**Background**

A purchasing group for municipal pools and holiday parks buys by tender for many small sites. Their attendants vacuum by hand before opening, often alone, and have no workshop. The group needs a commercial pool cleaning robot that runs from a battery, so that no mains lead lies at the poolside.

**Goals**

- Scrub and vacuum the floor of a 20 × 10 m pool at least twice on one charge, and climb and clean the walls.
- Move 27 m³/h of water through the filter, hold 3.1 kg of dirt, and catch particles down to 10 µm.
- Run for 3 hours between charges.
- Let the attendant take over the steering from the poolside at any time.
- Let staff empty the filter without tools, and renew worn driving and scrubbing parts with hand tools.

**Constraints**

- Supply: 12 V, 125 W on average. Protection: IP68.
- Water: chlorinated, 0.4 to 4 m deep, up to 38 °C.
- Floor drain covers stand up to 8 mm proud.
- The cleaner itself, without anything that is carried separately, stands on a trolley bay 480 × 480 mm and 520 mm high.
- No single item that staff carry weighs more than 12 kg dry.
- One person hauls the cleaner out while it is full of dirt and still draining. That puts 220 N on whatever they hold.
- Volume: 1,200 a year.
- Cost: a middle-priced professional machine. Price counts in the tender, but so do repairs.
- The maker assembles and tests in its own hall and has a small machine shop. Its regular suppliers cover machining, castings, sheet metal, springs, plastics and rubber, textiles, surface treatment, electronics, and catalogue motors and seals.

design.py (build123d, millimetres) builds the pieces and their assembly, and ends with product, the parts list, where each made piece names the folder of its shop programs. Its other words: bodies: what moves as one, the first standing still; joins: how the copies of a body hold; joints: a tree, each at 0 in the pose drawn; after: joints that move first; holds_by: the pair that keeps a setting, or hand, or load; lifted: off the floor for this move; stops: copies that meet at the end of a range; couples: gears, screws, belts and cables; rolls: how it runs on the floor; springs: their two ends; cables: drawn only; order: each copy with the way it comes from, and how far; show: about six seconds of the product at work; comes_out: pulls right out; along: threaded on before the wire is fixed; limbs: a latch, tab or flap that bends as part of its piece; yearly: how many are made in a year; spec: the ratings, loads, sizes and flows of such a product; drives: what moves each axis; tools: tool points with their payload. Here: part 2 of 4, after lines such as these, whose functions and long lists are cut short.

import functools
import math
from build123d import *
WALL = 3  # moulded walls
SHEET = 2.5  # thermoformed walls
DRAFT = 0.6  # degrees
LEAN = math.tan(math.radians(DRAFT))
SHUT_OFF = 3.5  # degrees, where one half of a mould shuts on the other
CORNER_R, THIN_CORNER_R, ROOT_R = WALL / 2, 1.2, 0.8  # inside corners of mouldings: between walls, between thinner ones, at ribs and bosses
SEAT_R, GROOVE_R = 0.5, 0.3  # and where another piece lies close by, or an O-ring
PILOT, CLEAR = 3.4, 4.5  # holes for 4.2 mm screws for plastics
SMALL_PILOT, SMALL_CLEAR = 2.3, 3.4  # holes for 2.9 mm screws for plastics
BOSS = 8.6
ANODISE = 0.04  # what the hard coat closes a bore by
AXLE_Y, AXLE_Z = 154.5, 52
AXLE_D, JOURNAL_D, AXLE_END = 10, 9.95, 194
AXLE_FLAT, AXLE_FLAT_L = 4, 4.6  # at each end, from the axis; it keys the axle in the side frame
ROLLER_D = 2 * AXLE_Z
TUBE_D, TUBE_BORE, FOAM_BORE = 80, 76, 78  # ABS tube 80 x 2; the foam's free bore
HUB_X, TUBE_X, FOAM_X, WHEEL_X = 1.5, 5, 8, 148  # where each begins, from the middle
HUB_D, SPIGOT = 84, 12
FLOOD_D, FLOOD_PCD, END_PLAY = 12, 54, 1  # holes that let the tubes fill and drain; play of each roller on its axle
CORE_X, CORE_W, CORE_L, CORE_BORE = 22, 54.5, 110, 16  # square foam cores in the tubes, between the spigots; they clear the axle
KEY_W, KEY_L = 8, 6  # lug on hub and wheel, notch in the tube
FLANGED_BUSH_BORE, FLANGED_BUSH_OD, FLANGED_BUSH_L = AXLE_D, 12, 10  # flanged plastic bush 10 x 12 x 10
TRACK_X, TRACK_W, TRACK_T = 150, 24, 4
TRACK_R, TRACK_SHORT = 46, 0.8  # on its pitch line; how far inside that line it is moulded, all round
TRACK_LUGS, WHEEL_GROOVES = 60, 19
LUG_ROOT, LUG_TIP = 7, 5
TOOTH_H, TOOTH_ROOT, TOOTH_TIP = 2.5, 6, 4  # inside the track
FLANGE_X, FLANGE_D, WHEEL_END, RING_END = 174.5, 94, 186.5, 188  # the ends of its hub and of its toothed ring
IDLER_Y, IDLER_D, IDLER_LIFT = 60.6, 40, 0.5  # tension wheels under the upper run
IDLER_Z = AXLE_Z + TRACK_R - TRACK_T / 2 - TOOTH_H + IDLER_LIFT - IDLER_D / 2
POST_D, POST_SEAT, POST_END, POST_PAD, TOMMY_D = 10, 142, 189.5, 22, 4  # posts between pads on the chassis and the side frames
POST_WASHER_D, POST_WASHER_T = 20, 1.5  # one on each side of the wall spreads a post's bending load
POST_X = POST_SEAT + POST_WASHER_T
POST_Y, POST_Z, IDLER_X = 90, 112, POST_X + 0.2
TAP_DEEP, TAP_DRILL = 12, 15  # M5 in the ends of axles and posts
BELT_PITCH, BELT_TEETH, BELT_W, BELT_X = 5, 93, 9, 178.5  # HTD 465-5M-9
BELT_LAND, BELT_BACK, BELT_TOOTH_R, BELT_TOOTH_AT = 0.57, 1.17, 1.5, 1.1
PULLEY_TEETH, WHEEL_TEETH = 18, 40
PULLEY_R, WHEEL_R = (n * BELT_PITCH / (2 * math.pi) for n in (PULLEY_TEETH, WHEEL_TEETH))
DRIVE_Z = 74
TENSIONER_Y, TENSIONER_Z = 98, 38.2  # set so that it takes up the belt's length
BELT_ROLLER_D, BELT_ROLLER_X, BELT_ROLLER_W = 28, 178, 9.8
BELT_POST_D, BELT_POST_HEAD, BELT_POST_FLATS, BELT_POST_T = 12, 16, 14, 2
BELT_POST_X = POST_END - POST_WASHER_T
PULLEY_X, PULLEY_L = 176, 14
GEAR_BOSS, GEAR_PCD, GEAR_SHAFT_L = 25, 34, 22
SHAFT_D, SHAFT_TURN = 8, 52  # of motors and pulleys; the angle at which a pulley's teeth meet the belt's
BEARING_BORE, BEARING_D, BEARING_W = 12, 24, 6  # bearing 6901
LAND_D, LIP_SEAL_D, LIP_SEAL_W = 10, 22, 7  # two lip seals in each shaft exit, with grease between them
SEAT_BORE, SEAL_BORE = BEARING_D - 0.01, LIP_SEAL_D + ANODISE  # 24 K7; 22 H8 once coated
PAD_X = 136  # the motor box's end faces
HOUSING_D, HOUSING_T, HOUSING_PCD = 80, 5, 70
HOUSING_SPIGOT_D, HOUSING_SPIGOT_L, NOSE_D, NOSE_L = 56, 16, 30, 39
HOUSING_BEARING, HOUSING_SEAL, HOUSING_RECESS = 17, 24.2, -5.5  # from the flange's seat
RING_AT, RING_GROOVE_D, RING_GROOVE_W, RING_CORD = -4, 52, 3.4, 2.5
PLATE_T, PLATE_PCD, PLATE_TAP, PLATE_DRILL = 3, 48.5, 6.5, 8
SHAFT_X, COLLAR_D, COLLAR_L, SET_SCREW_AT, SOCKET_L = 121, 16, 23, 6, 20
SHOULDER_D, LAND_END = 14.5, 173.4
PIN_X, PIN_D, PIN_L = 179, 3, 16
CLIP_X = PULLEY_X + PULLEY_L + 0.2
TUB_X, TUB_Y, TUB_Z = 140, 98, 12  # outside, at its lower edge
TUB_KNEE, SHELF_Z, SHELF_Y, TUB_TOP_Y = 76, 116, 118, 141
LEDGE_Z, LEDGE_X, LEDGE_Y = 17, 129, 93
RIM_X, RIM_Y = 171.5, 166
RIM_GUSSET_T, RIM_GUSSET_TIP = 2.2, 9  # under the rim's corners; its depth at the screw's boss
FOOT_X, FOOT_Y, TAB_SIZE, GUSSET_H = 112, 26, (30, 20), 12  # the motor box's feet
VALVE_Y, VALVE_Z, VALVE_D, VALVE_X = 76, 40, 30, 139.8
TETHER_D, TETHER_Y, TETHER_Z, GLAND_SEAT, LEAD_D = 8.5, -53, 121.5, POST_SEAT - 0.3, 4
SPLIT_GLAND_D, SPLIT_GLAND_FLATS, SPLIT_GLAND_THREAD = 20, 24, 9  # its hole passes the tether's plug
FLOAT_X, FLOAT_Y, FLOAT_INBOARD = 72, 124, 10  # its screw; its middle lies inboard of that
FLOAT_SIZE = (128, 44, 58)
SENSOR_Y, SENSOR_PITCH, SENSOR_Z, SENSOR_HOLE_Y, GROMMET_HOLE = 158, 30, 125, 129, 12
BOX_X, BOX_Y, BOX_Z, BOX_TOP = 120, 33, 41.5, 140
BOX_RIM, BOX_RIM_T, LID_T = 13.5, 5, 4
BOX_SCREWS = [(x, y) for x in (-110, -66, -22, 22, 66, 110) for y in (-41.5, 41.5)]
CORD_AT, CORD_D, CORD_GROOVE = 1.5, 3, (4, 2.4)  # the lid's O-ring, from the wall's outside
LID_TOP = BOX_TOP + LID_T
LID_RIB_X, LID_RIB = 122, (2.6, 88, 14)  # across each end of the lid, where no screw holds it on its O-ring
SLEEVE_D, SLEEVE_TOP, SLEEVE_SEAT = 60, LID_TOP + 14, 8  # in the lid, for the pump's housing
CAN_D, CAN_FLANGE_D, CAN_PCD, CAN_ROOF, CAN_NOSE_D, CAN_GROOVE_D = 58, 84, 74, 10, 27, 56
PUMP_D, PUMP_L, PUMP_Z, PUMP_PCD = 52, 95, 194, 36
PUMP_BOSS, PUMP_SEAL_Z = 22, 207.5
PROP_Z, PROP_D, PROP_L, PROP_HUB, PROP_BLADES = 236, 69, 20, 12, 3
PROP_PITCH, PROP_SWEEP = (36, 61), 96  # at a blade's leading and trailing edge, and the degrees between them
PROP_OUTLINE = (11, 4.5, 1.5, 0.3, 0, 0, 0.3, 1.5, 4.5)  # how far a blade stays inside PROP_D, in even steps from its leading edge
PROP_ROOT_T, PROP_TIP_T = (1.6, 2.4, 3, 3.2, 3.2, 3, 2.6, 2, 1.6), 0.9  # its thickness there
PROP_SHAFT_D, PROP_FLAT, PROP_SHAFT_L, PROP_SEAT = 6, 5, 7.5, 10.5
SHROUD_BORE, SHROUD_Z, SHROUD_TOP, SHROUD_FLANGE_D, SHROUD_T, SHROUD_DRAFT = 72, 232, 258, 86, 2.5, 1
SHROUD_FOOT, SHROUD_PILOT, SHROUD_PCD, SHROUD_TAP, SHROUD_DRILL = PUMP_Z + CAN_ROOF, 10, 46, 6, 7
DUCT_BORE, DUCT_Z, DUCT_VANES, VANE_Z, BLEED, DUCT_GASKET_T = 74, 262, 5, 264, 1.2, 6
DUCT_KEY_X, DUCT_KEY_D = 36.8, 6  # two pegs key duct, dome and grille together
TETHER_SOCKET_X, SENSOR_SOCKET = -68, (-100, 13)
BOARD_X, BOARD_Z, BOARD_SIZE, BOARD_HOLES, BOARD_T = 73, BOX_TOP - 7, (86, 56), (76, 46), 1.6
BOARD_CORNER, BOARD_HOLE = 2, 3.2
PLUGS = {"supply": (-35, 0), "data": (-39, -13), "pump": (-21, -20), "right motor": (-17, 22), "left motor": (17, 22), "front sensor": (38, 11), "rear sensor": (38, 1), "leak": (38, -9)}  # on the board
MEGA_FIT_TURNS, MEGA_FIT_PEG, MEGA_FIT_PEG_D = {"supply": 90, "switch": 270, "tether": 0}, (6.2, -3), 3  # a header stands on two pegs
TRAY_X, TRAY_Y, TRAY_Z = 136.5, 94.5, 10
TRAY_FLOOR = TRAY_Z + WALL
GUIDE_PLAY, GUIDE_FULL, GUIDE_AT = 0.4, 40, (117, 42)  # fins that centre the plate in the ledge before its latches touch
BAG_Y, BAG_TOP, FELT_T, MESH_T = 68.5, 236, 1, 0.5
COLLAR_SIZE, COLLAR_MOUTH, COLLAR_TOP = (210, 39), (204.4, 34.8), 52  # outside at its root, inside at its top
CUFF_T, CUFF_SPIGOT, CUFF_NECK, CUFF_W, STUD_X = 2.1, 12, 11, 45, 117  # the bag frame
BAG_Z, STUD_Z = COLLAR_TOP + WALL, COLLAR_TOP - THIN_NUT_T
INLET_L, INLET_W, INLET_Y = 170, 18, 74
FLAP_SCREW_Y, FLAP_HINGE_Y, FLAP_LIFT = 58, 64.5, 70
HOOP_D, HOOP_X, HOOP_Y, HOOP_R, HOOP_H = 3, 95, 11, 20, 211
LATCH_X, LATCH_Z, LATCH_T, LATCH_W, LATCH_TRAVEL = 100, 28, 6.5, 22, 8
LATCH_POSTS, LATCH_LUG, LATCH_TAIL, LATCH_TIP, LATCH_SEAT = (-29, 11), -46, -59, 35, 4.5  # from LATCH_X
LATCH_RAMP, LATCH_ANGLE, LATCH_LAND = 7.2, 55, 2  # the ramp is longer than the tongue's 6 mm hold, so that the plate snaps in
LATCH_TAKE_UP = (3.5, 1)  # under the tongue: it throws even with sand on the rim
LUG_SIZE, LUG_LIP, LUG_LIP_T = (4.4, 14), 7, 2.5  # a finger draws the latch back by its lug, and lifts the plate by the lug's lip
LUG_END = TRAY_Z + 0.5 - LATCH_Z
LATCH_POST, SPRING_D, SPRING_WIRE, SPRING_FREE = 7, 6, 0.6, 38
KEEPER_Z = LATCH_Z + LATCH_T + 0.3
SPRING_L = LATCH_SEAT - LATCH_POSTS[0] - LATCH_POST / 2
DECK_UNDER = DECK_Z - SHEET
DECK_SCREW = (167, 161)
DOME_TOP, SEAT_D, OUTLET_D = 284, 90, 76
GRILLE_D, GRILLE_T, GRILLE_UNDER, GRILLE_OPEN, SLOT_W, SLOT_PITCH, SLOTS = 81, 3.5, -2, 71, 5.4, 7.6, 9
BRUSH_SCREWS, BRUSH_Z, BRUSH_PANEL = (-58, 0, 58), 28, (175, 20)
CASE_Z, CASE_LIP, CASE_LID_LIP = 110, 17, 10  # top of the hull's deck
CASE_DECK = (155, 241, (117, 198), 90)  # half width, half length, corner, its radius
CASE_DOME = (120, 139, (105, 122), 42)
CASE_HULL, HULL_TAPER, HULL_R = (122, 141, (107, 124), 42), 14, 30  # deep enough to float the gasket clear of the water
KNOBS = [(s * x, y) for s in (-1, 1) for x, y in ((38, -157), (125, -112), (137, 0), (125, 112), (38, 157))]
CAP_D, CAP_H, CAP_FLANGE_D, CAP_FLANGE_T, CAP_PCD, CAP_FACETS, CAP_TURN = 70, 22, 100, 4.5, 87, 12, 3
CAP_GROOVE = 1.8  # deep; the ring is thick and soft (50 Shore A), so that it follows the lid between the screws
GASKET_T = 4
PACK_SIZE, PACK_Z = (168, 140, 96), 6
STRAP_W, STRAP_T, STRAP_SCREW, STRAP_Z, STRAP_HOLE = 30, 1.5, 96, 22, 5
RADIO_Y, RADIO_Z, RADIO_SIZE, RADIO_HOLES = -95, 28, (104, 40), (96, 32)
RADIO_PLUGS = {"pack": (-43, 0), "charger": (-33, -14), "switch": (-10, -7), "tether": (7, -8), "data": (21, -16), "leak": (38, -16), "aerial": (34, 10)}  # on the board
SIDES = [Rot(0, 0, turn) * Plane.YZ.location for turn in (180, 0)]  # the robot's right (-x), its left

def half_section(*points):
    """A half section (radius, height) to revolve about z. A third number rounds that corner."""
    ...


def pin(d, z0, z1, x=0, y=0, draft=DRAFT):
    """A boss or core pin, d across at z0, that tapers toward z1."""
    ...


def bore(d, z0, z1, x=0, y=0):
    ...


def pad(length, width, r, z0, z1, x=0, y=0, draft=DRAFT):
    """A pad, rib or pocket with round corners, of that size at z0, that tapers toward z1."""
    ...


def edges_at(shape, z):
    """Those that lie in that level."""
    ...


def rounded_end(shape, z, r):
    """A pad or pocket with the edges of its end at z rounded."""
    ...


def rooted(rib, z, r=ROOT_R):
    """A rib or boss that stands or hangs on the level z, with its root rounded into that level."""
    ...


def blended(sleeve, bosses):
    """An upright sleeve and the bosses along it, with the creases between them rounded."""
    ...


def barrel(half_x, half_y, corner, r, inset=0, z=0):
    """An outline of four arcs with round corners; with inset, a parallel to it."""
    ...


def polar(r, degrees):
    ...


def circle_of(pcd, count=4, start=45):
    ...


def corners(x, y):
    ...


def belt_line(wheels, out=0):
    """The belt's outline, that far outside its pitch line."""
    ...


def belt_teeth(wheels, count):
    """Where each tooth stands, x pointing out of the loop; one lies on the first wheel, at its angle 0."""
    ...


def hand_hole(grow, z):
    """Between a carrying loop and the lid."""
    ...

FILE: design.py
def case_deck(inset):
    """The deck with its two carrying loops, as a solid with round upper edges."""
    low, top, r = CASE_Z - CASE_LIP, CASE_Z - inset, 6 - inset
    rows = [(low, 0)] + [(top - r + polar(r, a)[1], 0.4 + r - polar(r, a)[0]) for a in range(0, 91, 15)]
    with BuildPart() as deck:
        for group, ruled in ((rows[:2], True), (rows[1:], False)):
            loft([barrel(*CASE_DECK, inset + more, z) for z, more in group], ruled=ruled)
        with BuildPart(mode=Mode.PRIVATE) as hole:
            loft([hand_hole(inset + more, z) for z, more in ((low - 1, 0), (top - r / 2, 0.5))], ruled=True)
            loft([hand_hole(inset + more, z) for z, more in ((top - r / 2, 0.5), (top + 1, 1.5 + r / 2))], ruled=True)
        add([hole.part, hole.part.rotate(Axis.Z, 180)], mode=Mode.SUBTRACT)
    return deck.part


def case_tub(inset):
    with BuildPart() as tub:
        loft([barrel(*CASE_HULL, inset - WALL + (CASE_Z - z) / HULL_TAPER, z) for z in (inset, CASE_Z + inset - 1)], ruled=True)
        fillet(tub.faces().sort_by(Axis.Z)[0].edges(), HULL_R - inset)
    return tub.part


def make_case_hull():
    under = CASE_Z - WALL
    with BuildPart() as hull:
        add(case_deck(0))
        add(case_deck(WALL), mode=Mode.SUBTRACT)
        add(case_tub(0))
        fillet(edges_at(hull, under).filter_by(lambda e: abs((e @ 0.5).X) < CASE_HULL[0] + 2 * WALL and abs((e @ 0.5).Y) < CASE_HULL[1] + 2 * WALL), CORNER_R)  # under the deck
        add(case_tub(WALL), mode=Mode.SUBTRACT)
        add([pin(13.4, under, under - 3, x, y) for x, y in KNOBS])  # pockets for the bolts' heads
        with BuildSketch(Plane.XY.offset(under)):
            with Locations(KNOBS):
                RegularPolygon(4.1, 6, major_radius=False)
        extrude(amount=-3, mode=Mode.SUBTRACT)
        add([bore(5.5, under, CASE_Z, x, y) for x, y in KNOBS], mode=Mode.SUBTRACT)
        length, width, _ = PACK_SIZE  # the pack's bed and fence, and bosses for strap and board
        add([rooted(pad(2, width, 0, WALL, PACK_Z, x), WALL) for x in (-60, -20, 20, 60)])
        add([rooted(pad(60, 2.2, 0, WALL, PACK_Z + 6, 0, s * (width / 2 + 1.3)), WALL) for s in (-1, 1)])
        posts = [(s * STRAP_SCREW, 0) for s in (-1, 1)]
        add([pin(BOSS, WALL, STRAP_Z, x, y) for x, y in posts])
        add([pin(PILOT, STRAP_Z, WALL + 2, x, y) for x, y in posts], mode=Mode.SUBTRACT)
        posts = [(x, RADIO_Y + y) for x, y in corners(RADIO_HOLES[0] / 2, RADIO_HOLES[1] / 2)]
        add([pin(6.4, WALL, RADIO_Z, x, y) for x, y in posts])
        add([pin(SMALL_PILOT, RADIO_Z, RADIO_Z - 12, x, y) for x, y in posts], mode=Mode.SUBTRACT)
    return hull.part


def make_case_gasket():  # closed-cell EPDM sponge; the knobs squeeze it by a third, down to the bolts' nuts
    with BuildPart() as gasket:
        with BuildSketch():
            add(barrel(148, 169, (131, 147), 40))
            add(barrel(*CASE_DOME, -1), mode=Mode.SUBTRACT)
            with Locations(KNOBS):
                Circle(5.3, mode=Mode.SUBTRACT)
        extrude(amount=GASKET_T)
    return gasket.part


def make_aerial_cap():
    with BuildPart() as cap:
        with BuildSketch():
            RegularPolygon(CAP_FLANGE_D / 2 + 1, CAP_FACETS, rotation=CAP_TURN)
        extrude(amount=CAP_FLANGE_T, taper=12)
        with BuildSketch():
            RegularPolygon(CAP_D / 2 + 1, 2 * CAP_FACETS, rotation=CAP_TURN)
        extrude(amount=CAP_H, taper=1.5)
        fillet(cap.edges(Select.NEW), THIN_CORNER_R)
        chamfer(cap.faces().sort_by(Axis.Z)[-1].edges(), 1.5)
        add(rounded_end(pin(CAP_D - 4, 0, CAP_H - WALL, draft=1.5), CAP_H - WALL, CORNER_R), mode=Mode.SUBTRACT)
        r0, r1 = CAP_D / 2 - 0.3, CAP_D / 2 - 0.3 + RING_GROOVE_W
        revolve(half_section((r0, 0), (r0 + 0.05, CAP_GROOVE, GROOVE_R), (r1 - 0.05, CAP_GROOVE, GROOVE_R), (r1, 0)), Axis.Z, mode=Mode.SUBTRACT)  # O-ring groove
        pockets = pin(CAP_PCD + 6, 0, 2.2, draft=3) - pin(CAP_PCD - 8, 2.2, 0, draft=3) - [pin(11, 2.2, 0, x, y) for x, y in circle_of(CAP_PCD, 4, CAP_TURN)]
        add(rounded_end(pockets, 2.2, ROOT_R), mode=Mode.SUBTRACT)  # cored from below
        for x, y in circle_of(CAP_PCD, 4, CAP_TURN):
            add(bore(4.5, 0, CAP_FLANGE_T, x, y), mode=Mode.SUBTRACT)
            add(Solid.make_cone(2.25, 4.6, 2.35, Plane((x, y, CAP_FLANGE_T - 2.35))), mode=Mode.SUBTRACT)
    return cap.part


# ================================================================ chassis
def tub_x(z):
    """The outside of the chassis's side wall at that height."""
    return TUB_X + (z - TUB_Z) * LEAN


def tub_body(inset):
    low, top = TUB_Z - inset, DECK_UNDER + inset
    side = [(TUB_Y - inset, low), (TUB_Y - inset + (TUB_KNEE - low) * LEAN, TUB_KNEE + inset / 5), (SHELF_Y - inset * 2 / 3, SHELF_Z + inset),
            (TUB_TOP_Y - inset, SHELF_Z + inset), (TUB_TOP_Y - inset + (top - SHELF_Z) * LEAN, top)]
    with BuildPart() as tub:
        with BuildSketch(Plane.YZ) as section:
            Polygon(*side, *[(-y, z) for y, z in side[::-1]], align=None)
            for (y, z), r in zip(side[1:4], (CORNER_R + inset, CORNER_R + inset, CORNER_R + WALL + 0.5 - inset)):
                fillet([section.vertices().sort_by_distance((s * y, z))[0] for s in (-1, 1)], r)
        extrude(amount=RIM_X, both=True)
        add(pad(2 * (tub_x(top) - inset), 2 * RIM_Y, 0, top, low), mode=Mode.INTERSECT)
        ends = tub.faces().sort_by(Axis.X)
        fillet([e for face in (ends[0], ends[-1]) for e in face.edges() if abs(e.center().Y) > 1], CORNER_R + WALL - inset)
    return tub.part


POST_PLACES = [(s * u, v) for u, v in ((POST_Y, POST_Z), (IDLER_Y, IDLER_Z)) for s in (1, -1)]


def wall_cores():
    """What the side cores form in each side wall."""
    near, far, sides = TUB_X - WALL - 0.5, TUB_X + 3, []
    for side in SIDES:
        cores = [bore(HOUSING_D + 0.3, near, far, 0, DRIVE_Z)] + [bore(5.3, near, far, u, v) for u, v in POST_PLACES]
        for s in (-1, 1):
            cores += [bore(VALVE_D + 1, VALVE_X, far, s * VALVE_Y, VALVE_Z), bore(5, near, far, s * VALVE_Y, VALVE_Z)]
            cores += [bore(6.5, near, far, s * VALVE_Y + u, VALVE_Z + v) for u, v in circle_of(17.5, 6, 0)]
        if side is SIDES[0]:
            cores += [bore(SPLIT_GLAND_D + 0.2, near, far, -TETHER_Y, TETHER_Z), bore(SPLIT_GLAND_FLATS + 0.5, GLAND_SEAT, far, -TETHER_Y, TETHER_Z)]
        sides.append([side * core for core in cores])
    return sides


def rim_gusset(x, y):
    """It ties the boss of a dome screw to the tub's corner, down to the shelf. The lifted robot hangs on these four bosses."""
    under = DECK_UNDER - WALL
    root = Vector(math.copysign(TUB_X - WALL, x), math.copysign(TUB_TOP_Y - WALL, y))
    span = Vector(x, y) - root
    with BuildPart() as gusset:
        add(rooted(pad(span.length, RIM_GUSSET_T, 0, under, SHELF_Z, span.length / 2), under))
        with BuildSketch(Plane.XZ):
            Polygon((0, SHELF_Z), (span.length, SHELF_Z), (span.length, under - RIM_GUSSET_TIP), align=None)
        extrude(amount=RIM_GUSSET_T, both=True, mode=Mode.SUBTRACT)
    return Plane(root, x_dir=span).location * gusset.part


def make_chassis():
    under = DECK_UNDER - WALL
    with BuildPart() as chassis:
        add(tub_body(0))
        add(pad(2 * RIM_X, 2 * RIM_Y, 6, DECK_UNDER, under))
        fillet(edges_at(chassis, under).filter_by(lambda e: abs((e @ 0.5).X) < POST_SEAT and abs((e @ 0.5).Y) < TUB_TOP_Y + 1), CORNER_R)
        add([rooted(pad(2, 24, 0, under, under - 9, x, s * (RIM_Y - 14)), under) for x in (-134, -90, -45, 45, 90, 134) for s in (-1, 1)])
        add([rooted(pad(31, 2, 0, under, under - 9, s * (RIM_X - 17.5), y), under) for y in (-130, -80, -25, 25, 80, 130) for s in (-1, 1)])
        add([pin(BOSS, under, under - 12, x, y) for x, y in corners(*DECK_SCREW)])
        add([rim_gusset(x, y) for x, y in corners(*DECK_SCREW)])
        add([rooted(pin(BOSS, under, SENSOR_Z, x, y), under) for x, y in corners(SENSOR_PITCH / 2, SENSOR_Y)])
        add([pin(BOSS, SHELF_Z, SHELF_Z - 12, x, y) for x, y in corners(FLOAT_X, FLOAT_Y)])
        add([side * pin(POST_PAD + 1, TUB_X, POST_SEAT, u, v, 15) for side in SIDES for u, v in POST_PLACES])
        add(SIDES[0] * pin(SPLIT_GLAND_FLATS + 0.5, TUB_X, GLAND_SEAT, -TETHER_Y, TETHER_Z, 15))
        add(rooted(pad(2 * POST_SEAT, 2 * POST_Y + POST_PAD + 4, 0, POST_Z + POST_WASHER_D / 2, under, draft=-DRAFT), under, CORNER_R))  # over the pads the wall is as thick as they are
        add(tub_body(WALL), mode=Mode.SUBTRACT)
        chamfer(chassis.faces().sort_by(Axis.Z)[0].inner_wires()[0].edges(), 1)
        with BuildSketch(Plane.XY.offset(LEDGE_Z)):  # ledge for the bottom plate, with tabs for the motor box
            RectangleRounded(2 * TUB_X - WALL, 2 * TUB_Y - WALL, CORNER_R + WALL / 2)
            RectangleRounded(2 * LEDGE_X, 2 * LEDGE_Y, 4, mode=Mode.SUBTRACT)
            with Locations(corners(FOOT_X + 8, FOOT_Y)):
                RectangleRounded(*TAB_SIZE, 4)
        extrude(amount=WALL)
        ledge, wall = LEDGE_Z + WALL, TUB_X - WALL + 1
        for z, r in ((LEDGE_Z, SEAT_R), (ledge, THIN_CORNER_R)):
            fillet(chassis.faces().filter_by(Plane.XY).sort_by_distance((FOOT_X, FOOT_Y, z))[0].outer_wire().edges(), r)
        with BuildPart():  # two gussets on each tab
            add([pad(2 * wall, 2.2, 0, ledge, ledge + GUSSET_H, 0, s * FOOT_Y + y) for s in (-1, 1) for y in (1.5 - TAB_SIZE[1] / 2, TAB_SIZE[1] / 2 - 1.5)])
            with BuildSketch(Plane.XZ):
                Polygon((-FOOT_X + 2, ledge), (FOOT_X - 2, ledge), (wall - 4, ledge + GUSSET_H), (4 - wall, ledge + GUSSET_H), align=None)
            extrude(amount=TUB_Y, both=True, mode=Mode.SUBTRACT)
        add([pad(wall - LEDGE_X, 2.4, 0, ledge, LATCH_Z, s * (wall + LEDGE_X) / 2, y) for s in (-1, 1) for y in (-8, 0, 8)])  # the latches lie on these ribs
        holes = [bore(CLEAR, LEDGE_Z, LEDGE_Z + WALL, x, y) for x, y in corners(FOOT_X, FOOT_Y)]
        holes += [pin(PILOT, DECK_UNDER, under - 10, x, y) for x, y in corners(*DECK_SCREW)] + [pin(PILOT, SENSOR_Z, DECK_UNDER - 2, x, y) for x, y in corners(SENSOR_PITCH / 2, SENSOR_Y)]
        holes += [pin(PILOT, SHELF_Z + WALL, SHELF_Z - 10, x, y) for x, y in corners(FLOAT_X, FLOAT_Y)]
        holes += [bore(GROMMET_HOLE, SHELF_Z, SHELF_Z + WALL, 0, s * SENSOR_HOLE_Y) for s in (-1, 1)]
        add(holes, mode=Mode.SUBTRACT)
        for cores in wall_cores():
            add(cores, mode=Mode.SUBTRACT)
    return chassis.part


def make_trim_float():
    with BuildPart() as block:
        Box(*FLOAT_SIZE, align=(Align.CENTER, Align.CENTER, Align.MIN))
        with Locations((0, FLOAT_INBOARD)):
            Hole(CLEAR / 2)
    return block.part


def make_post():
    """A tommy bar in its cross hole holds it against the first screw."""
    with BuildPart() as post:
        revolve(tapped_rod(POST_D / 2, POST_END - POST_X), Axis.Z)
        with Locations((0, 0, (POST_END - POST_X) / 2)):
            Cylinder(TOMMY_D / 2, 2 * POST_D, rotation=(90, 0, 0), mode=Mode.SUBTRACT)
    return post.part


TAPPED_HOLE = [(0, TAP_DRILL + 2.1 / math.tan(math.radians(59))), (2.1, TAP_DRILL), (2.1, TAP_DEEP), (2.5, TAP_DEEP), (2.5, 0)]


def tapped_rod(r, length):
    """The half section of a rod with an M5 hole in each end."""
    end = [*TAPPED_HOLE, (r - 0.5, 0), (r, 0.5)]
    return half_section(*end, *[(x, length - z) for x, z in end[::-1]])


# ================================================================ rollers, tracks and belts
TRACK_WHEELS = [(AXLE_Y, AXLE_Z, TRACK_R), *[(s * IDLER_Y, IDLER_Z, IDLER_D / 2 + TOOTH_H + TRACK_T / 2) for s in (1, -1)], (-AXLE_Y, AXLE_Z, TRACK_R)]
BELT_WHEELS = [(AXLE_Y, AXLE_Z, WHEEL_R), (0, DRIVE_Z, PULLEY_R), (TENSIONER_Y, TENSIONER_Z, -BELT_ROLLER_D / 2 - BELT_BACK)]


def make_axle():
    with BuildPart() as axle:
        revolve(tapped_rod(JOURNAL_D / 2, 2 * AXLE_END), Axis.Z)
        with Locations([(AXLE_FLAT, 0, z) for z in (0, 2 * AXLE_END)]):
            Box(AXLE_D, AXLE_D, 2 * AXLE_FLAT_L, align=(Align.MIN, Align.CENTER, Align.CENTER), mode=Mode.SUBTRACT)
    return axle.part


def belt_grooves(teeth, z0, z1):
    """HTD 5M grooves, cored from z0."""
    r = teeth * BELT_PITCH / (2 * math.pi) - BELT_TOOTH_AT + 0.1
    return [pin(2 * BELT_TOOTH_R + 0.55, z0, z1, x, y) for x, y in circle_of(2 * r, teeth, 0)]


def spigot(z0, way):
    """What is cemented into the roller tube, with the lug that drives it. Outside, its root is rounded as far as the tube's play allows."""
    play = 0.25
    r = TUBE_BORE / 2 - play
    section = ((r - 5, -1), (r + 1, -1), (r + 1, 0), (r, 0, play), (r - 0.17, SPIGOT - 1), (r - 0.7, SPIGOT), (r - 2.45, SPIGOT), (r - 2.7, 0, THIN_CORNER_R), (r - 5, 0))
    with BuildPart() as part:
        revolve(half_section(*[(x, z0 + way * z, *corner) for x, z, *corner in section]), Axis.Z)
        add(pad(3, KEY_W - 0.1, 0, z0, z0 + way * (KEY_L - KEY_W / 2), r + 0.6))
    return part.part


def spokes(r0, r1, z0, z1, count):
    return [pad(r1 - r0, 2.2, 0, z0, z1, (r0 + r1) / 2).rotate(Axis.Z, (k + 0.5) * 360 / count) for k in range(count)]


def make_track_wheel():
    """z = 0 against the roller tube. It carries the track, then a flange, then the belt's pulley."""
    seat, flange, end, web = TRACK_R - TRACK_T / 2, FLANGE_X - WHEEL_X, WHEEL_END - WHEEL_X, 2.5
    ring, ring_end = WHEEL_R - BELT_LAND, RING_END - WHEEL_X
    with BuildPart() as wheel:
        revolve(half_section((0, 0), (seat - flange * LEAN, 0), (seat, flange), (FLANGE_D / 2, flange), (FLANGE_D / 2, flange + 2), (FLANGE_D / 2 - 1, flange + 3),
                             (seat - 3.9, flange + 3), (seat - 4.2, web, THIN_CORNER_R), (ring + 0.6, web, THIN_CORNER_R), (ring + 0.06, flange + 3), (ring - 0.05, ring_end), (ring - 3.3, ring_end),
                             (ring - 3.7, web, THIN_CORNER_R), (8.8, web, THIN_CORNER_R), (8.4, end), (0, end)), Axis.Z)
        with BuildPart(mode=Mode.PRIVATE) as groove:
            for z, less in ((0, 0), (flange, flange * LEAN)):
                with BuildSketch(Plane.XY.offset(z)) as gap:
                    root, half = seat - TOOTH_H - 0.45 + less, TOOTH_TIP / 2 + 0.65 - less
                    Polygon((root, -half), (seat + 1, -half - 1.6), (seat + 1, half + 1.6), (root, half), align=None)
                    fillet(gap.vertices().group_by(Axis.X)[0], SEAT_R)
            loft(ruled=True)
        with PolarLocations(0, WHEEL_GROOVES):
            add(groove.part, mode=Mode.SUBTRACT)
        add(belt_grooves(WHEEL_TEETH, ring_end, BELT_X - WHEEL_X - 1), mode=Mode.SUBTRACT)
        add([spigot(0, -1), *[rooted(spoke, web) for spoke in spokes(8, ring - 3, web, flange, 6)]])
        add([bore(FLANGED_BUSH_OD, 0, end), pin(FLANGED_BUSH_OD + 1, 0, end - FLANGED_BUSH_L, draft=0.8)], mode=Mode.SUBTRACT)
    return wheel.part


def make_roller_hub():
    disc = TUBE_X - HUB_X
    with BuildPart() as hub:
        add(pin(HUB_D, disc, 0, draft=5))
        add([spigot(disc, 1), rooted(pin(17.4, disc, FLANGED_BUSH_L + 1), disc, THIN_CORNER_R)])
        add([rooted(spoke, disc) for spoke in spokes(8, TUBE_BORE / 2 - 2, disc, FLANGED_BUSH_L, 6)])
        add(bore(FLANGED_BUSH_OD, 0, FLANGED_BUSH_L + 1), mode=Mode.SUBTRACT)
        add([pin(FLOOD_D, 0, disc, x, y, 2) for x, y in circle_of(FLOOD_PCD, 6, 0)], mode=Mode.SUBTRACT)
    return hub.part


def make_roller_tube():
    length = WHEEL_X - TUBE_X
    with BuildPart() as tube:
        with BuildSketch():
            Circle(TUBE_D / 2)
            Circle(TUBE_BORE / 2, mode=Mode.SUBTRACT)
        extrude(amount=length)
        with BuildSketch(Plane.YZ):
            with Locations((0, 0), (0, length)):
                SlotOverall(2 * KEY_L, KEY_W, rotation=90)
        extrude(amount=TUBE_D, mode=Mode.SUBTRACT)
    return tube.part


def make_roller_core():
    """It carries part of the robot's weight in water. Its corners grip the tube, and water runs past its flats."""
    with BuildPart() as core:
        with BuildSketch():
            Rectangle(CORE_W, CORE_W)
            Circle(CORE_BORE / 2, mode=Mode.SUBTRACT)
        extrude(amount=CORE_L)
    return core.part


def make_foam_sleeve():
    with BuildPart() as sleeve:
        with BuildSketch():
            Circle(ROLLER_D / 2)
            Circle(FOAM_BORE / 2, mode=Mode.SUBTRACT)  # drawn free: on the tube it grows to 105.5 across, and clears the chassis by 3.3
        extrude(amount=WHEEL_X - FOAM_X)
    return sleeve.part


def make_track():
    """In a side's frame. Polyurethane of 95 Shore A, drawn as moulded: 5 mm short, which pulls both runs with 20 N."""
    t, lug = TRACK_T / 2, AXLE_Z - TRACK_R
    moulded = [(u, v, r - TRACK_SHORT) for u, v, r in TRACK_WHEELS]
    with BuildPart() as track:
        with BuildSketch():
            add(Face(belt_line(moulded, t), [belt_line(moulded, -t)]))
            with Locations([place * Pos(-TRACK_SHORT, 0) for place in belt_teeth(TRACK_WHEELS, TRACK_LUGS)]):
                half = [(-t - TOOTH_H, TOOTH_TIP / 2), (-t + 0.3, TOOTH_ROOT / 2), (t - 0.4, LUG_ROOT / 2), (lug - 0.06, LUG_TIP / 2)]
                Polygon(*[(x, -y) for x, y in half], *half[::-1], align=None)
        extrude(amount=TRACK_W, dir=(0, 0, 1))
    return track.part


def make_drive_belt():
    with BuildPart() as belt:
        with BuildSketch():
            add(Face(belt_line(BELT_WHEELS, BELT_BACK), [belt_line(BELT_WHEELS, -BELT_LAND)]))
            with Locations(belt_teeth(BELT_WHEELS, BELT_TEETH)):
                with Locations((-BELT_TOOTH_AT, 0)):
                    Circle(BELT_TOOTH_R)
        extrude(amount=BELT_W, dir=(0, 0, 1))
    return belt.part


def make_tension_wheel():
    """z = 0 beside the chassis; its flange faces inward."""
    r, web, rim, end = IDLER_D / 2, TRACK_X - 3 - IDLER_X, TRACK_X + TRACK_W - IDLER_X, POST_END - 0.3 - IDLER_X
    hole = POST_D / 2 + 0.1
    with BuildPart() as wheel:
        revolve(half_section((hole + 0.3, 0), (7.6, 0), (7.7, web, THIN_CORNER_R), (r + 3, web), (r + 3, web + 2.5), (r + 0.1, web + 2.5, SEAT_R), (r - 0.15, rim), (r - 2.4, rim),
                             (r - 2.65, web + 2.5, THIN_CORNER_R), (7.7, web + 2.5, THIN_CORNER_R), (7.3, end), (hole + 0.25, end), (hole, end / 2)), Axis.Z)
    return wheel.part


def make_belt_roller():  # runs on the belt's back
    r, hole, w = BELT_ROLLER_D / 2, BELT_POST_D / 2 + 0.1, BELT_ROLLER_W
    with BuildPart() as roller:
        revolve(half_section((hole, 0), (r, 0), (r - 0.11, w), (r - 2.3, w), (r - 2.4, 2.3), (hole + 2.5, 2.3), (hole + 2.4, w), (hole + 0.11, w)), Axis.Z)
    return roller.part


def belt_post_profile():
    """From its foot: journal and head."""
    r, head, neck = BELT_POST_D / 2, BELT_POST_HEAD / 2, BELT_POST_X - BELT_ROLLER_X + 0.2
    return [(r - 0.3, 0), (r, 0.3), (r, neck), (head, neck), (head, neck + BELT_POST_T)]


def make_belt_post():  # clamped in a slot of the side frame, it sets the belt's tension
    outside = belt_post_profile()
    neck, top = outside[-2][1], outside[-1][1]
    with BuildPart() as post:
        revolve(half_section((2.5, 0), *outside, (2.5, top)), Axis.Z)
        with Locations([(0, s * (BELT_POST_FLATS / 2 + 1), neck) for s in (-1, 1)]):  # spanner flats
            Box(BELT_POST_HEAD, 2, BELT_POST_T, align=(Align.CENTER, Align.CENTER, Align.MIN), mode=Mode.SUBTRACT)
    return post.part


# ================================================================ track drives
def make_drive_pulley():
    r, teeth = PULLEY_R - BELT_LAND, PULLEY_L - 2
    with BuildPart() as pulley:
        revolve(half_section((4.05, 0), (r - 0.13, 0), (r, teeth), (r + 3, teeth), (r + 3, PULLEY_L), (9.8, PULLEY_L), (9.7, 7), (6.6, 7), (6.5, PULLEY_L), (4.05, PULLEY_L)), Axis.Z)
        add(belt_grooves(PULLEY_TEETH, 0, teeth), mode=Mode.SUBTRACT)
        add(pad(PIN_D + 0.15, PIN_L + 1, 0.5, 0, PIN_X - PULLEY_X + PIN_D / 2 + 0.1), mode=Mode.SUBTRACT)  # the cross pin's slot
        add((pin(19.4, 7, 2.5, draft=1) - pin(13.2, 2.5, 7, draft=1)) - pad(7.6, 30, 0, 2.5, 7), mode=Mode.SUBTRACT)
    return pulley.part

def housing_profile():
    """Outside and inside, each from the motor's end; z = 0 on the motor box."""
    rs, rf, rn, rb, rl, back = HOUSING_SPIGOT_D / 2 - 0.22, HOUSING_D / 2, NOSE_D / 2, SEAT_BORE / 2, SEAL_BORE / 2, -HOUSING_SPIGOT_L
    g0, g1, rg = RING_AT - RING_GROOVE_W / 2, RING_AT + RING_GROOVE_W / 2, RING_GROOVE_D / 2
    outside = [(rs - 0.6, back), (rs, back + 1), (rs, g0), (rg, g0), (rg, g1), (rs, g1), (rs, 0), (rf, 0), (rf, HOUSING_T - 0.5), (rf - 0.5, HOUSING_T), (rn + 2, HOUSING_T), (rn, HOUSING_T + 2), (rn, NOSE_L - 0.5), (rn - 0.5, NOSE_L)]
    inside = [(20.8, back), (20.8, HOUSING_RECESS), (rb + 0.3, HOUSING_RECESS), (rb + 0.3, HOUSING_BEARING - 1), (rb, HOUSING_BEARING), (rb, HOUSING_BEARING + BEARING_W), (9.5, HOUSING_BEARING + BEARING_W),
              (9.5, HOUSING_SEAL), (rl, HOUSING_SEAL), (rl, NOSE_L - 0.8), (rl + 0.3, NOSE_L)]
    return outside, inside


def make_seal_housing():
    """It leads the motor's heat into the water."""
    outside, inside = housing_profile()
    with BuildPart() as housing:
        revolve(half_section(*outside, *inside[::-1]), Axis.Z)
        add([bore(CLEAR, 0, HOUSING_T, x, y) for x, y in circle_of(HOUSING_PCD)], mode=Mode.SUBTRACT)
        for x, y in circle_of(PLATE_PCD, 4, 0):
            add([bore(d, -HOUSING_SPIGOT_L, deep - HOUSING_SPIGOT_L, x, y) for d, deep in ((3, PLATE_TAP), (2.5, PLATE_DRILL))], mode=Mode.SUBTRACT)
        add(Solid.make_cylinder(CLEAR / 2, HOUSING_D, Plane((0, 0, SHAFT_X + SET_SCREW_AT - PAD_X), z_dir=polar(1, SHAFT_TURN))), mode=Mode.SUBTRACT)  # to the set screw, on the dry side of the O-ring
    return housing.part


def make_motor_plate():
    with BuildPart() as plate:
        with BuildSketch():
            Circle(HOUSING_SPIGOT_D / 2 - 0.3)
            Circle(GEAR_BOSS / 2 + 0.1, mode=Mode.SUBTRACT)
            with Locations(circle_of(GEAR_PCD)):
                Circle(CLEAR / 2, mode=Mode.SUBTRACT)
            with PolarLocations(PLATE_PCD / 2 + 3, 4):  # open slots let the motor line up on its shaft
                SlotCenterToCenter(6, SMALL_CLEAR + 0.2, mode=Mode.SUBTRACT)
        extrude(amount=PLATE_T)
    return plate.part


def shaft_profile():
    """The drive shaft's outside, from the motor's end. Each step is smaller than the last: the bearing clears the seals' land, the seals clear pin hole and groove."""
    r, rb, rl, seat, clip = SHAFT_D / 2, BEARING_BORE / 2, LAND_D / 2, PAD_X + HOUSING_BEARING - SHAFT_X, CLIP_X - SHAFT_X
    return [(COLLAR_D / 2 - 0.5, 0), (COLLAR_D / 2, 0.5), (COLLAR_D / 2, COLLAR_L), (SHOULDER_D / 2, COLLAR_L + 1), (SHOULDER_D / 2, seat), (rb, seat), (rb, seat + BEARING_W), (rl, seat + BEARING_W + 1),
            (rl, LAND_END - SHAFT_X), (r, PULLEY_X - SHAFT_X), (r, clip), (3, clip), (3, clip + 0.8), (r, clip + 0.8), (r, clip + 1.5), (r - 0.7, clip + 3)]


def make_drive_shaft():
    outside = shaft_profile()
    with BuildPart() as shaft:
        revolve(half_section(*outside, (0, outside[-1][1]), (0, SOCKET_L + 2.3), (SHAFT_D / 2 + 0.01, SOCKET_L), (SHAFT_D / 2 + 0.01, 0)), Axis.Z)
        add(Solid.make_cylinder(2, COLLAR_D, Plane.YZ.shift_origin((0, 0, SET_SCREW_AT))), mode=Mode.SUBTRACT)
        add(Solid.make_cylinder(PIN_D / 2, 2 * SHAFT_D, Plane((0, -SHAFT_D, PIN_X - SHAFT_X), z_dir=(0, 1, 0))), mode=Mode.SUBTRACT)
    return shaft.part


# ================================================================ motor box and pump
def cord_line(out, z):
    """The line of the lid's O-ring, or a parallel to it."""
    with BuildSketch(Plane.XY.offset(z)) as line:
        RectangleRounded(2 * (BOX_X + CORD_AT + out), 2 * (BOX_Y + CORD_AT + out), 8 + out)
    return line.sketch


def box_room():
    with BuildPart() as room:
        add(pad(2 * (BOX_X - WALL), 2 * (BOX_Y - WALL), 0, BOX_TOP, BOX_Z + WALL))
        fillet(room.edges().group_by(Axis.Z)[1], 1.8)
        fillet(edges_at(room, BOX_Z + WALL), THIN_CORNER_R)  # it ends under the sleeves' bores
    return room.part


def make_motor_box():
    under = BOX_TOP - BOX_RIM_T
    with BuildPart() as box:
        add(shell := pad(2 * BOX_X, 2 * BOX_Y, 4, BOX_TOP, BOX_Z))
        add(pad(2 * (BOX_X + BOX_RIM), 2 * (BOX_Y + BOX_RIM), 12, BOX_TOP, under))
        add(bosses := [pin(BOSS, under, under - 13, x, y) for x, y in BOX_SCREWS])
        add([pad(3.2, 11, 0, under, BOX_Z + 8, x, math.copysign(BOX_Y + 1, y)) for x, y in BOX_SCREWS])
        fillet(box.edges(Select.NEW).filter_by(lambda e: abs((e % 0).Z) > 0.9), ROOT_R)
        add(rooted(shell & pad(400, 400, 0, under, under - 2 * WALL, draft=0), under, CORNER_R))
        add([rooted(boss, under, SEAT_R) for boss in bosses])
        add([rooted(pin(BOSS + 0.4, BOX_Z, LEDGE_Z + WALL, x, y), BOX_Z) for x, y in corners(FOOT_X, FOOT_Y)])
        for side in SIDES:  # sleeves for the seal housings
            add(side * blended(pin(HOUSING_SPIGOT_D + 6.4, BOX_X - 5, PAD_X, 0, DRIVE_Z), [pin(9.6, BOX_X - 5, PAD_X, u, DRIVE_Z + v) for u, v in circle_of(HOUSING_PCD)]))
            fillet(box.edges(Select.NEW), SEAT_R)
        add(box_room(), mode=Mode.SUBTRACT)
        for side in SIDES:
            add(side * bore(HOUSING_SPIGOT_D, BOX_X - 6, PAD_X, 0, DRIVE_Z), mode=Mode.SUBTRACT)
            add(side * pin(HOUSING_SPIGOT_D + 1, PAD_X, PAD_X - 2, 0, DRIVE_Z, 20), mode=Mode.SUBTRACT)
            add([side * pin(PILOT, PAD_X, BOX_X + 1, u, DRIVE_Z + v) for u, v in circle_of(HOUSING_PCD)], mode=Mode.SUBTRACT)
        width, depth = CORD_GROOVE
        extrude(cord_line(width / 2, BOX_TOP) - cord_line(-width / 2, BOX_TOP), amount=depth, dir=(0, 0, -1), mode=Mode.SUBTRACT)
        fillet(edges_at(box, BOX_TOP - depth), GROOVE_R)
        add([pin(PILOT, BOX_TOP, under - 10.5, x, y) for x, y in BOX_SCREWS], mode=Mode.SUBTRACT)
        add([pin(PILOT, LEDGE_Z + WALL, BOX_Z - 1, x, y) for x, y in corners(FOOT_X, FOOT_Y)], mode=Mode.SUBTRACT)
    return box.part


BOARD_POSTS = [(BOARD_X + x, y) for x, y in corners(BOARD_HOLES[0] / 2, BOARD_HOLES[1] / 2)]
SENSOR_SOCKETS = [(SENSOR_SOCKET[0], s * SENSOR_SOCKET[1]) for s in (-1, 1)]


def make_box_lid():
    """The pump's housing stands in its sleeve, the controller hangs under its flat."""
    seat = SLEEVE_TOP - SLEEVE_SEAT
    with BuildPart() as lid:
        add(pad(2 * (BOX_X + BOX_RIM), 2 * (BOX_Y + BOX_RIM), 12, BOX_TOP, LID_TOP))
        add(rooted(blended(pin(SLEEVE_D + 7, LID_TOP, SLEEVE_TOP, draft=1), [pin(9.8, LID_TOP, SLEEVE_TOP, x, y, 1) for x, y in circle_of(CAN_PCD)]), LID_TOP))
        add([rooted(pad(*LID_RIB[:2], 0.8, LID_TOP, LID_TOP + LID_RIB[2], s * LID_RIB_X), LID_TOP) for s in (-1, 1)])
        add([pad(2, 2 * (BOX_Y - WALL) - 0.6, 0.8, BOX_TOP, BOX_TOP - 2, s * (BOX_X - WALL - 1.5)) for s in (-1, 1)])  # they locate it
        add([rooted(pin(6.4, BOX_TOP, BOARD_Z, x, y), BOX_TOP) for x, y in BOARD_POSTS])
        r = SLEEVE_D / 2
        revolve(half_section((0, BOX_TOP), (r + 0.2, BOX_TOP), (r, seat), (r, SLEEVE_TOP - 2), (r + 0.6, SLEEVE_TOP), (0, SLEEVE_TOP)), Axis.Z, mode=Mode.SUBTRACT)
        holes = [pin(PILOT, SLEEVE_TOP, LID_TOP, x, y) for x, y in circle_of(CAN_PCD)] + [bore(SMALL_PILOT, BOARD_Z, LID_TOP - 2, x, y) for x, y in BOARD_POSTS]
        holes += [bore(CLEAR, BOX_TOP, LID_TOP, x, y) for x, y in BOX_SCREWS]
        holes += [pin(16.3, BOX_TOP, LID_TOP, TETHER_SOCKET_X)] + [pin(12.3, BOX_TOP, LID_TOP, x, y) for x, y in SENSOR_SOCKETS]
        add(holes, mode=Mode.SUBTRACT)
    return lid.part


def pump_housing_profile():
    """Outside and inside, each from the open end; z = 0 on the lid's sleeve."""
    rs, rf, rc, rn, rb, rm = SLEEVE_D / 2 - 0.22, CAN_FLANGE_D / 2, CAN_D / 2, CAN_NOSE_D / 2, SEAL_BORE / 2, PUMP_D / 2 + 0.25
    g0, g1, rg, back = RING_AT - RING_GROOVE_W / 2, RING_AT + RING_GROOVE_W / 2, CAN_GROOVE_D / 2, -SLEEVE_SEAT
    face, seal, pilot = PUMP_Z - SLEEVE_TOP, PUMP_SEAL_Z - SLEEVE_TOP, (PUMP_BOSS + ANODISE) / 2 + 0.03
    roof, nose = face + CAN_ROOF, seal + 2 * LIP_SEAL_W + 0.8
    outside = [(rs - 0.6, back), (rs, back + 1), (rs, g0), (rg, g0), (rg, g1), (rs, g1), (rs, 0), (rf, 0), (rf, HOUSING_T - 0.5), (rf - 0.5, HOUSING_T), (rc + 1, HOUSING_T), (rc, HOUSING_T + 1),
               (rc, roof - 2), (rc - 2, roof), (rn, roof), (rn, nose - 0.5), (rn - 0.5, nose)]
    inside = [(rm + 0.5, back), (rm, back + 0.5), (rm, face), (pilot + 0.5, face), (pilot, face + 0.5), (pilot, face + 3), (9, face + 3), (9, seal), (rb, seal), (rb, nose - 0.8), (rb + 0.3, nose)]
    return outside, inside


def make_pump_housing():
    """It leads the pump motor's 21 W of heat into the water, and centres motor, seals and shroud on one axis."""
    outside, inside = pump_housing_profile()
    face = PUMP_Z - SLEEVE_TOP
    with BuildPart() as housing:
        revolve(half_section(*outside, *inside[::-1]), Axis.Z)
        add([bore(CLEAR, 0, HOUSING_T, x, y) for x, y in circle_of(CAN_PCD)], mode=Mode.SUBTRACT)
        add([bore(4.2, face, face + CAN_ROOF, x, y) for x, y in circle_of(PUMP_PCD)], mode=Mode.SUBTRACT)
        for x, y in circle_of(SHROUD_PCD, 4, 0):
            add([bore(d, face + CAN_ROOF, face + CAN_ROOF - deep, x, y) for d, deep in ((3, SHROUD_TAP), (2.5, SHROUD_DRILL))], mode=Mode.SUBTRACT)
    return housing.part


def shroud_room():
    """The way of the water through the shroud, from its foot up."""
    r, mouth, top = SHROUD_BORE / 2, SHROUD_Z - SHROUD_FOOT, SHROUD_TOP - SHROUD_FOOT
    with BuildPart() as room:
        revolve(half_section((0, WALL), (CAN_D / 2 + SHROUD_T + 0.2, WALL), (r, mouth), (r + (top - mouth) * math.tan(math.radians(SHROUD_DRAFT)), top), (0, top)), Axis.Z)
    return room.part


def make_pump_shroud():
    """z = 0 on the pump's housing. Piloted there, it keeps 1.5 mm round the propeller however the dome stands."""
    r, pilot, rim, mouth, top = SHROUD_BORE / 2, CAN_D / 2 + 0.08, SHROUD_FLANGE_D / 2, SHROUD_Z - SHROUD_FOOT, SHROUD_TOP - SHROUD_FOOT
    under, foot = top - SHROUD_T, CAN_D / 2 + SHROUD_T + 0.2
    with BuildPart() as shroud:
        with BuildPart(mode=Mode.PRIVATE) as leg:
            add(pad(2 * rim, 3.2, 0, under, -SHROUD_PILOT))
            with BuildSketch(Plane.XZ):
                Polygon((pilot + 1, 1 - SHROUD_PILOT), (foot, 1 - SHROUD_PILOT), (r + 3, WALL), (rim - 1, mouth), (rim - 0.6, under), (pilot + 1, under), align=None)
            extrude(amount=WALL, both=True, mode=Mode.INTERSECT)
        with PolarLocations(0, 4, 45):
            add(leg.part)
        revolve(half_section((r - 1, mouth), (r + SHROUD_T, mouth), (r + SHROUD_T + 0.3, under, THIN_CORNER_R), (rim, under), (rim, top), (r - 1, top)), Axis.Z)
        fillet(shroud.edges(Select.NEW).filter_by(lambda e: mouth + 1 < (e @ 0.5).Z < under - 2 and math.hypot((e @ 0.5).X, (e @ 0.5).Y) > r + 1), ROOT_R)
        add(shroud_room(), mode=Mode.SUBTRACT)
        revolve(half_section((PUMP_PCD / 2, 0), (pilot, 0, THIN_CORNER_R), (pilot + 0.1, 1 - SHROUD_PILOT), (pilot + 0.7, -SHROUD_PILOT), (foot - 0.2, -SHROUD_PILOT), (foot, WALL), (PUMP_PCD / 2, WALL)), Axis.Z)
        add([bore(8, 0, WALL, x, y) for x, y in circle_of(PUMP_PCD)] + [bore(SMALL_CLEAR, 0, WALL, x, y) for x, y in circle_of(SHROUD_PCD, 4, 0)], mode=Mode.SUBTRACT)
    return shroud.part


def make_duct_gasket():
    """Self-adhesive EPDM sponge, squeezed by a third between shroud and duct."""
    return ring(SHROUD_FLANGE_D, SHROUD_BORE + 1, DUCT_GASKET_T)


def blade_z(angle):
    """The height of a blade's middle, that far round from its leading edge. The pitch grows evenly, so the blade meets the water edge on."""
    lead, trail = PROP_PITCH
    return 2 + angle * (lead + (trail - lead) * angle / (2 * PROP_SWEEP)) / 360


def parting_sections():
    """Angles and heights of the mould's parting: along a blade, then down to the next."""
    blade = [(angle, blade_z(angle)) for angle in range(-3, 100, 17)]
    (a0, z0), (a1, z1) = blade[-1], (blade[0][0] + 360 / PROP_BLADES, blade[0][1])
    return blade, [(a0 + (a1 - a0) * k / 3, z0 + (z1 - z0) * k / 3) for k in range(4)]


def make_propeller():
    """Left-handed: it turns anticlockwise from above, which tightens its screw."""
    r = PROP_HUB / 2
    with BuildPart() as propeller:
        Cylinder(r - 1, PROP_L, align=(Align.CENTER, Align.CENTER, Align.MIN))
        for turn in range(0, 360, 360 // PROP_BLADES):
            for sections in parting_sections():  # the hub is drafted both ways from the parting
                for angle, z in sections:
                    with BuildSketch(Plane.XZ.rotated((0, 0, turn - angle))):
                        Polygon((r - 1.5, -1), (r - 0.3, -1), (r + 0.1, z), (r - 0.3, PROP_L + 1), (r - 1.5, PROP_L + 1), align=None)
                loft()
        add(bore(PROP_D, 0, PROP_L), mode=Mode.INTERSECT)
        with BuildPart(mode=Mode.PRIVATE) as blade:
            for k, (less, root_t) in enumerate(zip(PROP_OUTLINE, PROP_ROOT_T)):
                angle = k * PROP_SWEEP / (len(PROP_OUTLINE) - 1)
                tip, z = PROP_D / 2 - less, blade_z(angle)
                with BuildSketch(Plane.XZ.rotated((0, 0, -angle))):
                    Polygon((r - 1, z - root_t / 2), (tip, z - PROP_TIP_T / 2), (tip, z + PROP_TIP_T / 2), (r - 1, z + root_t / 2), align=None)
            loft()
        with PolarLocations(0, PROP_BLADES):
            add(blade.part)
        with BuildSketch():  # for the shaft's flat
            Circle(PROP_SHAFT_D / 2 + 0.07)
            with Locations((PROP_FLAT - PROP_SHAFT_D / 2 + 0.07, 0)):
                Rectangle(PROP_SHAFT_D, PROP_SHAFT_D, align=(Align.MIN, Align.CENTER), mode=Mode.SUBTRACT)
        extrude(amount=PROP_SHAFT_L + 0.3, mode=Mode.SUBTRACT)
        add([bore(3.4, 0, PROP_L), pin(6.6, PROP_L, PROP_SEAT, draft=1)], mode=Mode.SUBTRACT)
    return propeller.part


def make_duct():
    """z = 0 under the dome's seat. Its vanes take the swirl out of the jet."""
    r, low, vane = DUCT_BORE / 2, DUCT_Z - DOME_TOP + SHEET, VANE_Z - DOME_TOP + SHEET
    with BuildPart() as duct:
        add([pin(DUCT_KEY_D - 0.4, 0, -GRILLE_UNDER - 0.2, s * DUCT_KEY_X) for s in (-1, 1)])
        add(bore(2 * r - 0.6, 0, SHEET), mode=Mode.SUBTRACT)
        revolve(half_section((r - 0.3, 0), (r + 5.5, 0), (r + 5.5, -2.5), (r + 3, -2.5), (r + 2.8, low), (r, low)), Axis.Z)
        add([pin(10, 0, vane), *spokes(4, r + 1, 0, vane, DUCT_VANES)])
        add(pin(PILOT, 0, vane + 3), mode=Mode.SUBTRACT)
        add([pad(10, 3, 0, 0, -BLEED, s * (r + 2.5), 0).rotate(Axis.Z, 18) for s in (-1, 1)], mode=Mode.SUBTRACT)  # bleeds for trapped air
    return duct.part


def board(size, holes, plugs):
    with BuildPart() as bare:
        with BuildSketch():
            RectangleRounded(*size, BOARD_CORNER)
            with GridLocations(*holes, 2, 2):
                Circle(BOARD_HOLE / 2, mode=Mode.SUBTRACT)
            with Locations([Location(plugs[name], turn) for name, turn in MEGA_FIT_TURNS.items() if name in plugs]):
                with Locations([(s * MEGA_FIT_PEG[0], MEGA_FIT_PEG[1]) for s in (-1, 1)]):
                    Circle(MEGA_FIT_PEG_D / 2, mode=Mode.SUBTRACT)
        extrude(amount=BOARD_T)
    return bare.part


def make_controller():
    return board(BOARD_SIZE, BOARD_HOLES, PLUGS)


def make_radio_board():
    return board(RADIO_SIZE, RADIO_HOLES, RADIO_PLUGS)


# ================================================================ bottom plate and filter
HOOP_FEET = [(x, s * BAG_Y + y) for s in (-1, 1) for x, y in corners(HOOP_X, HOOP_Y)]
STUDS = corners(STUD_X, BAG_Y)


def latch_bed(s, inset):
    """The raised bed that a latch slides on; hollow from below, for a finger."""
    return pad(96 - 2 * inset, LATCH_W + 6 - 2 * inset, 5 - inset, TRAY_Z, LATCH_Z - inset, s * (LATCH_X - 21), 0, 1)


def stud_cores():
    """Hexagon pockets from below, for the heads of the bolts that hold the bag frames."""
    with BuildPart() as cores:
        with BuildSketch(Plane.XY.offset(STUD_Z - WALL)):
            with Locations(STUDS):
                RegularPolygon(4.1, 6, major_radius=False)
        extrude(amount=TRAY_Z + WALL - STUD_Z, taper=-DRAFT)
    return cores.part


def make_bottom_plate():
    with BuildPart() as tray:
        add(rounded_end(pad(2 * TRAY_X, 2 * TRAY_Y, 4, LEDGE_Z, TRAY_Z, draft=3), TRAY_Z, WALL))
        add(rounded_end(pad(2 * (TRAY_X - WALL), 2 * (TRAY_Y - WALL), 2, LEDGE_Z, TRAY_FLOOR, draft=3), TRAY_FLOOR, THIN_CORNER_R), mode=Mode.SUBTRACT)
        add([rooted(pad(2, 2 * BAG_Y - COLLAR_SIZE[1] + 4, 0, TRAY_FLOOR, LEDGE_Z + 3, x), TRAY_FLOOR) for x in (-20, 0, 20)])
        with BuildPart(mode=Mode.PRIVATE) as fins:  # they guide it into the ledge
            add([pad(22, 2.6, 0, TRAY_FLOOR, STUD_Z, math.copysign(LEDGE_X - 9, x), y) for x, y in corners(*GUIDE_AT)])
            add([pad(2.6, 22, 0, TRAY_FLOOR, STUD_Z, x, math.copysign(LEDGE_Y - 9, y)) for x, y in corners(*GUIDE_AT)])
            size = Vector(LEDGE_X - GUIDE_PLAY, LEDGE_Y - GUIDE_PLAY) * 2
            add(pad(size.X, size.Y, 0, TRAY_FLOOR, STUD_Z), mode=Mode.INTERSECT)
            add(pad(size.X + 2, size.Y + 2, 0, GUIDE_FULL, STUD_Z, draft=0) - pad(size.X, size.Y, 0, GUIDE_FULL, STUD_Z, draft=30), mode=Mode.SUBTRACT)
        add([rooted(fin, TRAY_FLOOR) for fin in fins.solids()])
        add([rooted(pin(14.6, TRAY_FLOOR, STUD_Z, x, y), TRAY_FLOOR, THIN_CORNER_R) for x, y in STUDS])
        add([stud_cores(), *[bore(5.5, STUD_Z - WALL, STUD_Z, x, y) for x, y in STUDS]], mode=Mode.SUBTRACT)
        for s in (-1, 1):
            add(rooted(pad(*COLLAR_SIZE, 5, TRAY_FLOOR, COLLAR_TOP, 0, s * BAG_Y), TRAY_FLOOR, THIN_CORNER_R))  # collar for a bag frame
            add(rounded_end(pad(*COLLAR_MOUTH, 3, COLLAR_TOP, TRAY_FLOOR, 0, s * BAG_Y), TRAY_FLOOR, ROOT_R), mode=Mode.SUBTRACT)  # the flap lies close by
            add(pad(COLLAR_MOUTH[0] + 1, COLLAR_MOUTH[1] + 1, 3.5, COLLAR_TOP, COLLAR_TOP - 1.5, 0, s * BAG_Y, 25), mode=Mode.SUBTRACT)
            add(pad(INLET_L + 1, INLET_W + 1, 4.5, TRAY_Z, TRAY_FLOOR, 0, s * INLET_Y, 10), mode=Mode.SUBTRACT)
            for x in BRUSH_SCREWS:
                add([bore(CLEAR, TRAY_Z, TRAY_FLOOR, x, s * FLAP_SCREW_Y), pin(9.2, TRAY_Z, TRAY_Z + 2.35, x, s * FLAP_SCREW_Y, 45)], mode=Mode.SUBTRACT)
            add(rooted(rounded_end(latch_bed(s, 0), LATCH_Z, 2 * THIN_CORNER_R) & pad(400, 400, 0, TRAY_FLOOR, LATCH_Z, draft=0), TRAY_FLOOR, THIN_CORNER_R))
            add(rounded_end(latch_bed(s, 2.5), LATCH_Z - 2.5, THIN_CORNER_R), mode=Mode.SUBTRACT)
            add(pad(LUG_SIZE[0] + 0.4 + LATCH_TRAVEL, LUG_SIZE[1] + 0.4, 0.5, LATCH_Z, LATCH_Z - 2.5, s * (LATCH_X + LATCH_LUG - LATCH_TRAVEL / 2), 0, 0), mode=Mode.SUBTRACT)
            for x in LATCH_POSTS:
                add(pad(LATCH_POST, LATCH_POST, 1, LATCH_Z, KEEPER_Z, s * (LATCH_X + x)))
                add(bore(SMALL_PILOT, LATCH_Z - 2.5, KEEPER_Z, s * (LATCH_X + x)), mode=Mode.SUBTRACT)
        add([rooted(pin(7.6, TRAY_FLOOR, TRAY_FLOOR + 14, x, y), TRAY_FLOOR) for x, y in HOOP_FEET])
        add([pin(HOOP_D + 0.4, TRAY_FLOOR + 14, TRAY_FLOOR + 1, x, y) for x, y in HOOP_FEET], mode=Mode.SUBTRACT)
    return tray.part


def lug_window():
    """The core that forms the top of the lug's lip, down through the latch. Its sides shut on the cavity."""
    return pad(LUG_LIP, LUG_SIZE[1], 0, LUG_END + LUG_LIP_T, WALL, LATCH_LUG + (LUG_SIZE[0] + LUG_LIP) / 2 - 0.3, draft=-SHUT_OFF)


def take_up():
    """What is cut from under the tongue, seen from the side."""
    length, high = LATCH_TAKE_UP
    with BuildSketch(Plane.XZ) as wedge:
        Polygon((LATCH_TIP - length, 0), (LATCH_TIP + length, 0), (LATCH_TIP + length, 2 * high), align=None)
    return wedge.sketch


def make_latch():
    """Its tongue lies on the ribs of the chassis's ledge; its slots end its travel."""
    first, second = LATCH_POSTS
    half, nose = LATCH_POST / 2, LATCH_LAND + LATCH_RAMP * math.tan(math.radians(LATCH_ANGLE))
    body, cheek = LATCH_POST + 0.4 + 2 * WALL, LATCH_RAMP + 2
    with BuildPart() as latch:
        add(pad(LATCH_TIP - LATCH_TAIL, LATCH_W, 1.5, 0, WALL, (LATCH_TIP + LATCH_TAIL) / 2))
        add(pad(second - first + 21.4, body, 1.5, WALL, LATCH_T, (first + second + LATCH_TRAVEL) / 2))
        add([pad(cheek, WALL, 0, WALL, nose, LATCH_TIP - cheek / 2, s * (LATCH_W / 2 - 3)) for s in (-1, 1)])
        add([pad(*LUG_SIZE, 0.8, 0, LUG_END, LATCH_LUG), pad(LUG_LIP + 1, LUG_SIZE[1] - 1, 0.8, LUG_END + LUG_LIP_T, LUG_END, LATCH_LUG + (LUG_SIZE[0] + LUG_LIP) / 2 - 1)])
        add(lug_window(), mode=Mode.SUBTRACT)
        for x0, x1 in ((first - half, LATCH_SEAT), (second - half, second + half + LATCH_TRAVEL)):
            add(pad(x1 - x0, LATCH_POST + 0.4, 0.5, 0, LATCH_T, (x0 + x1) / 2, 0, -DRAFT), mode=Mode.SUBTRACT)
        with BuildSketch(Plane.XZ):
            Polygon((LATCH_TIP, LATCH_LAND), (LATCH_TIP, nose), (LATCH_TIP - LATCH_RAMP, nose), align=None)
        extrude(amount=LATCH_W, both=True, mode=Mode.SUBTRACT)
        extrude(take_up(), amount=LATCH_W, both=True, mode=Mode.SUBTRACT)
    return latch.part


def make_latch_keeper():
    span = LATCH_POSTS[1] - LATCH_POSTS[0]
    with BuildPart() as keeper:
        with BuildSketch():
            SlotCenterToCenter(span, 12)
            with GridLocations(span, 0, 2, 1):
                Circle(SMALL_CLEAR / 2, mode=Mode.SUBTRACT)
        extrude(amount=STRAP_T)
    return keeper.part


def make_latch_spring():
    with BuildPart() as spring:
        with BuildSketch():
            Circle(SPRING_D / 2)
            Circle(SPRING_D / 2 - SPRING_WIRE, mode=Mode.SUBTRACT)
        extrude(amount=SPRING_L)
    return spring.part
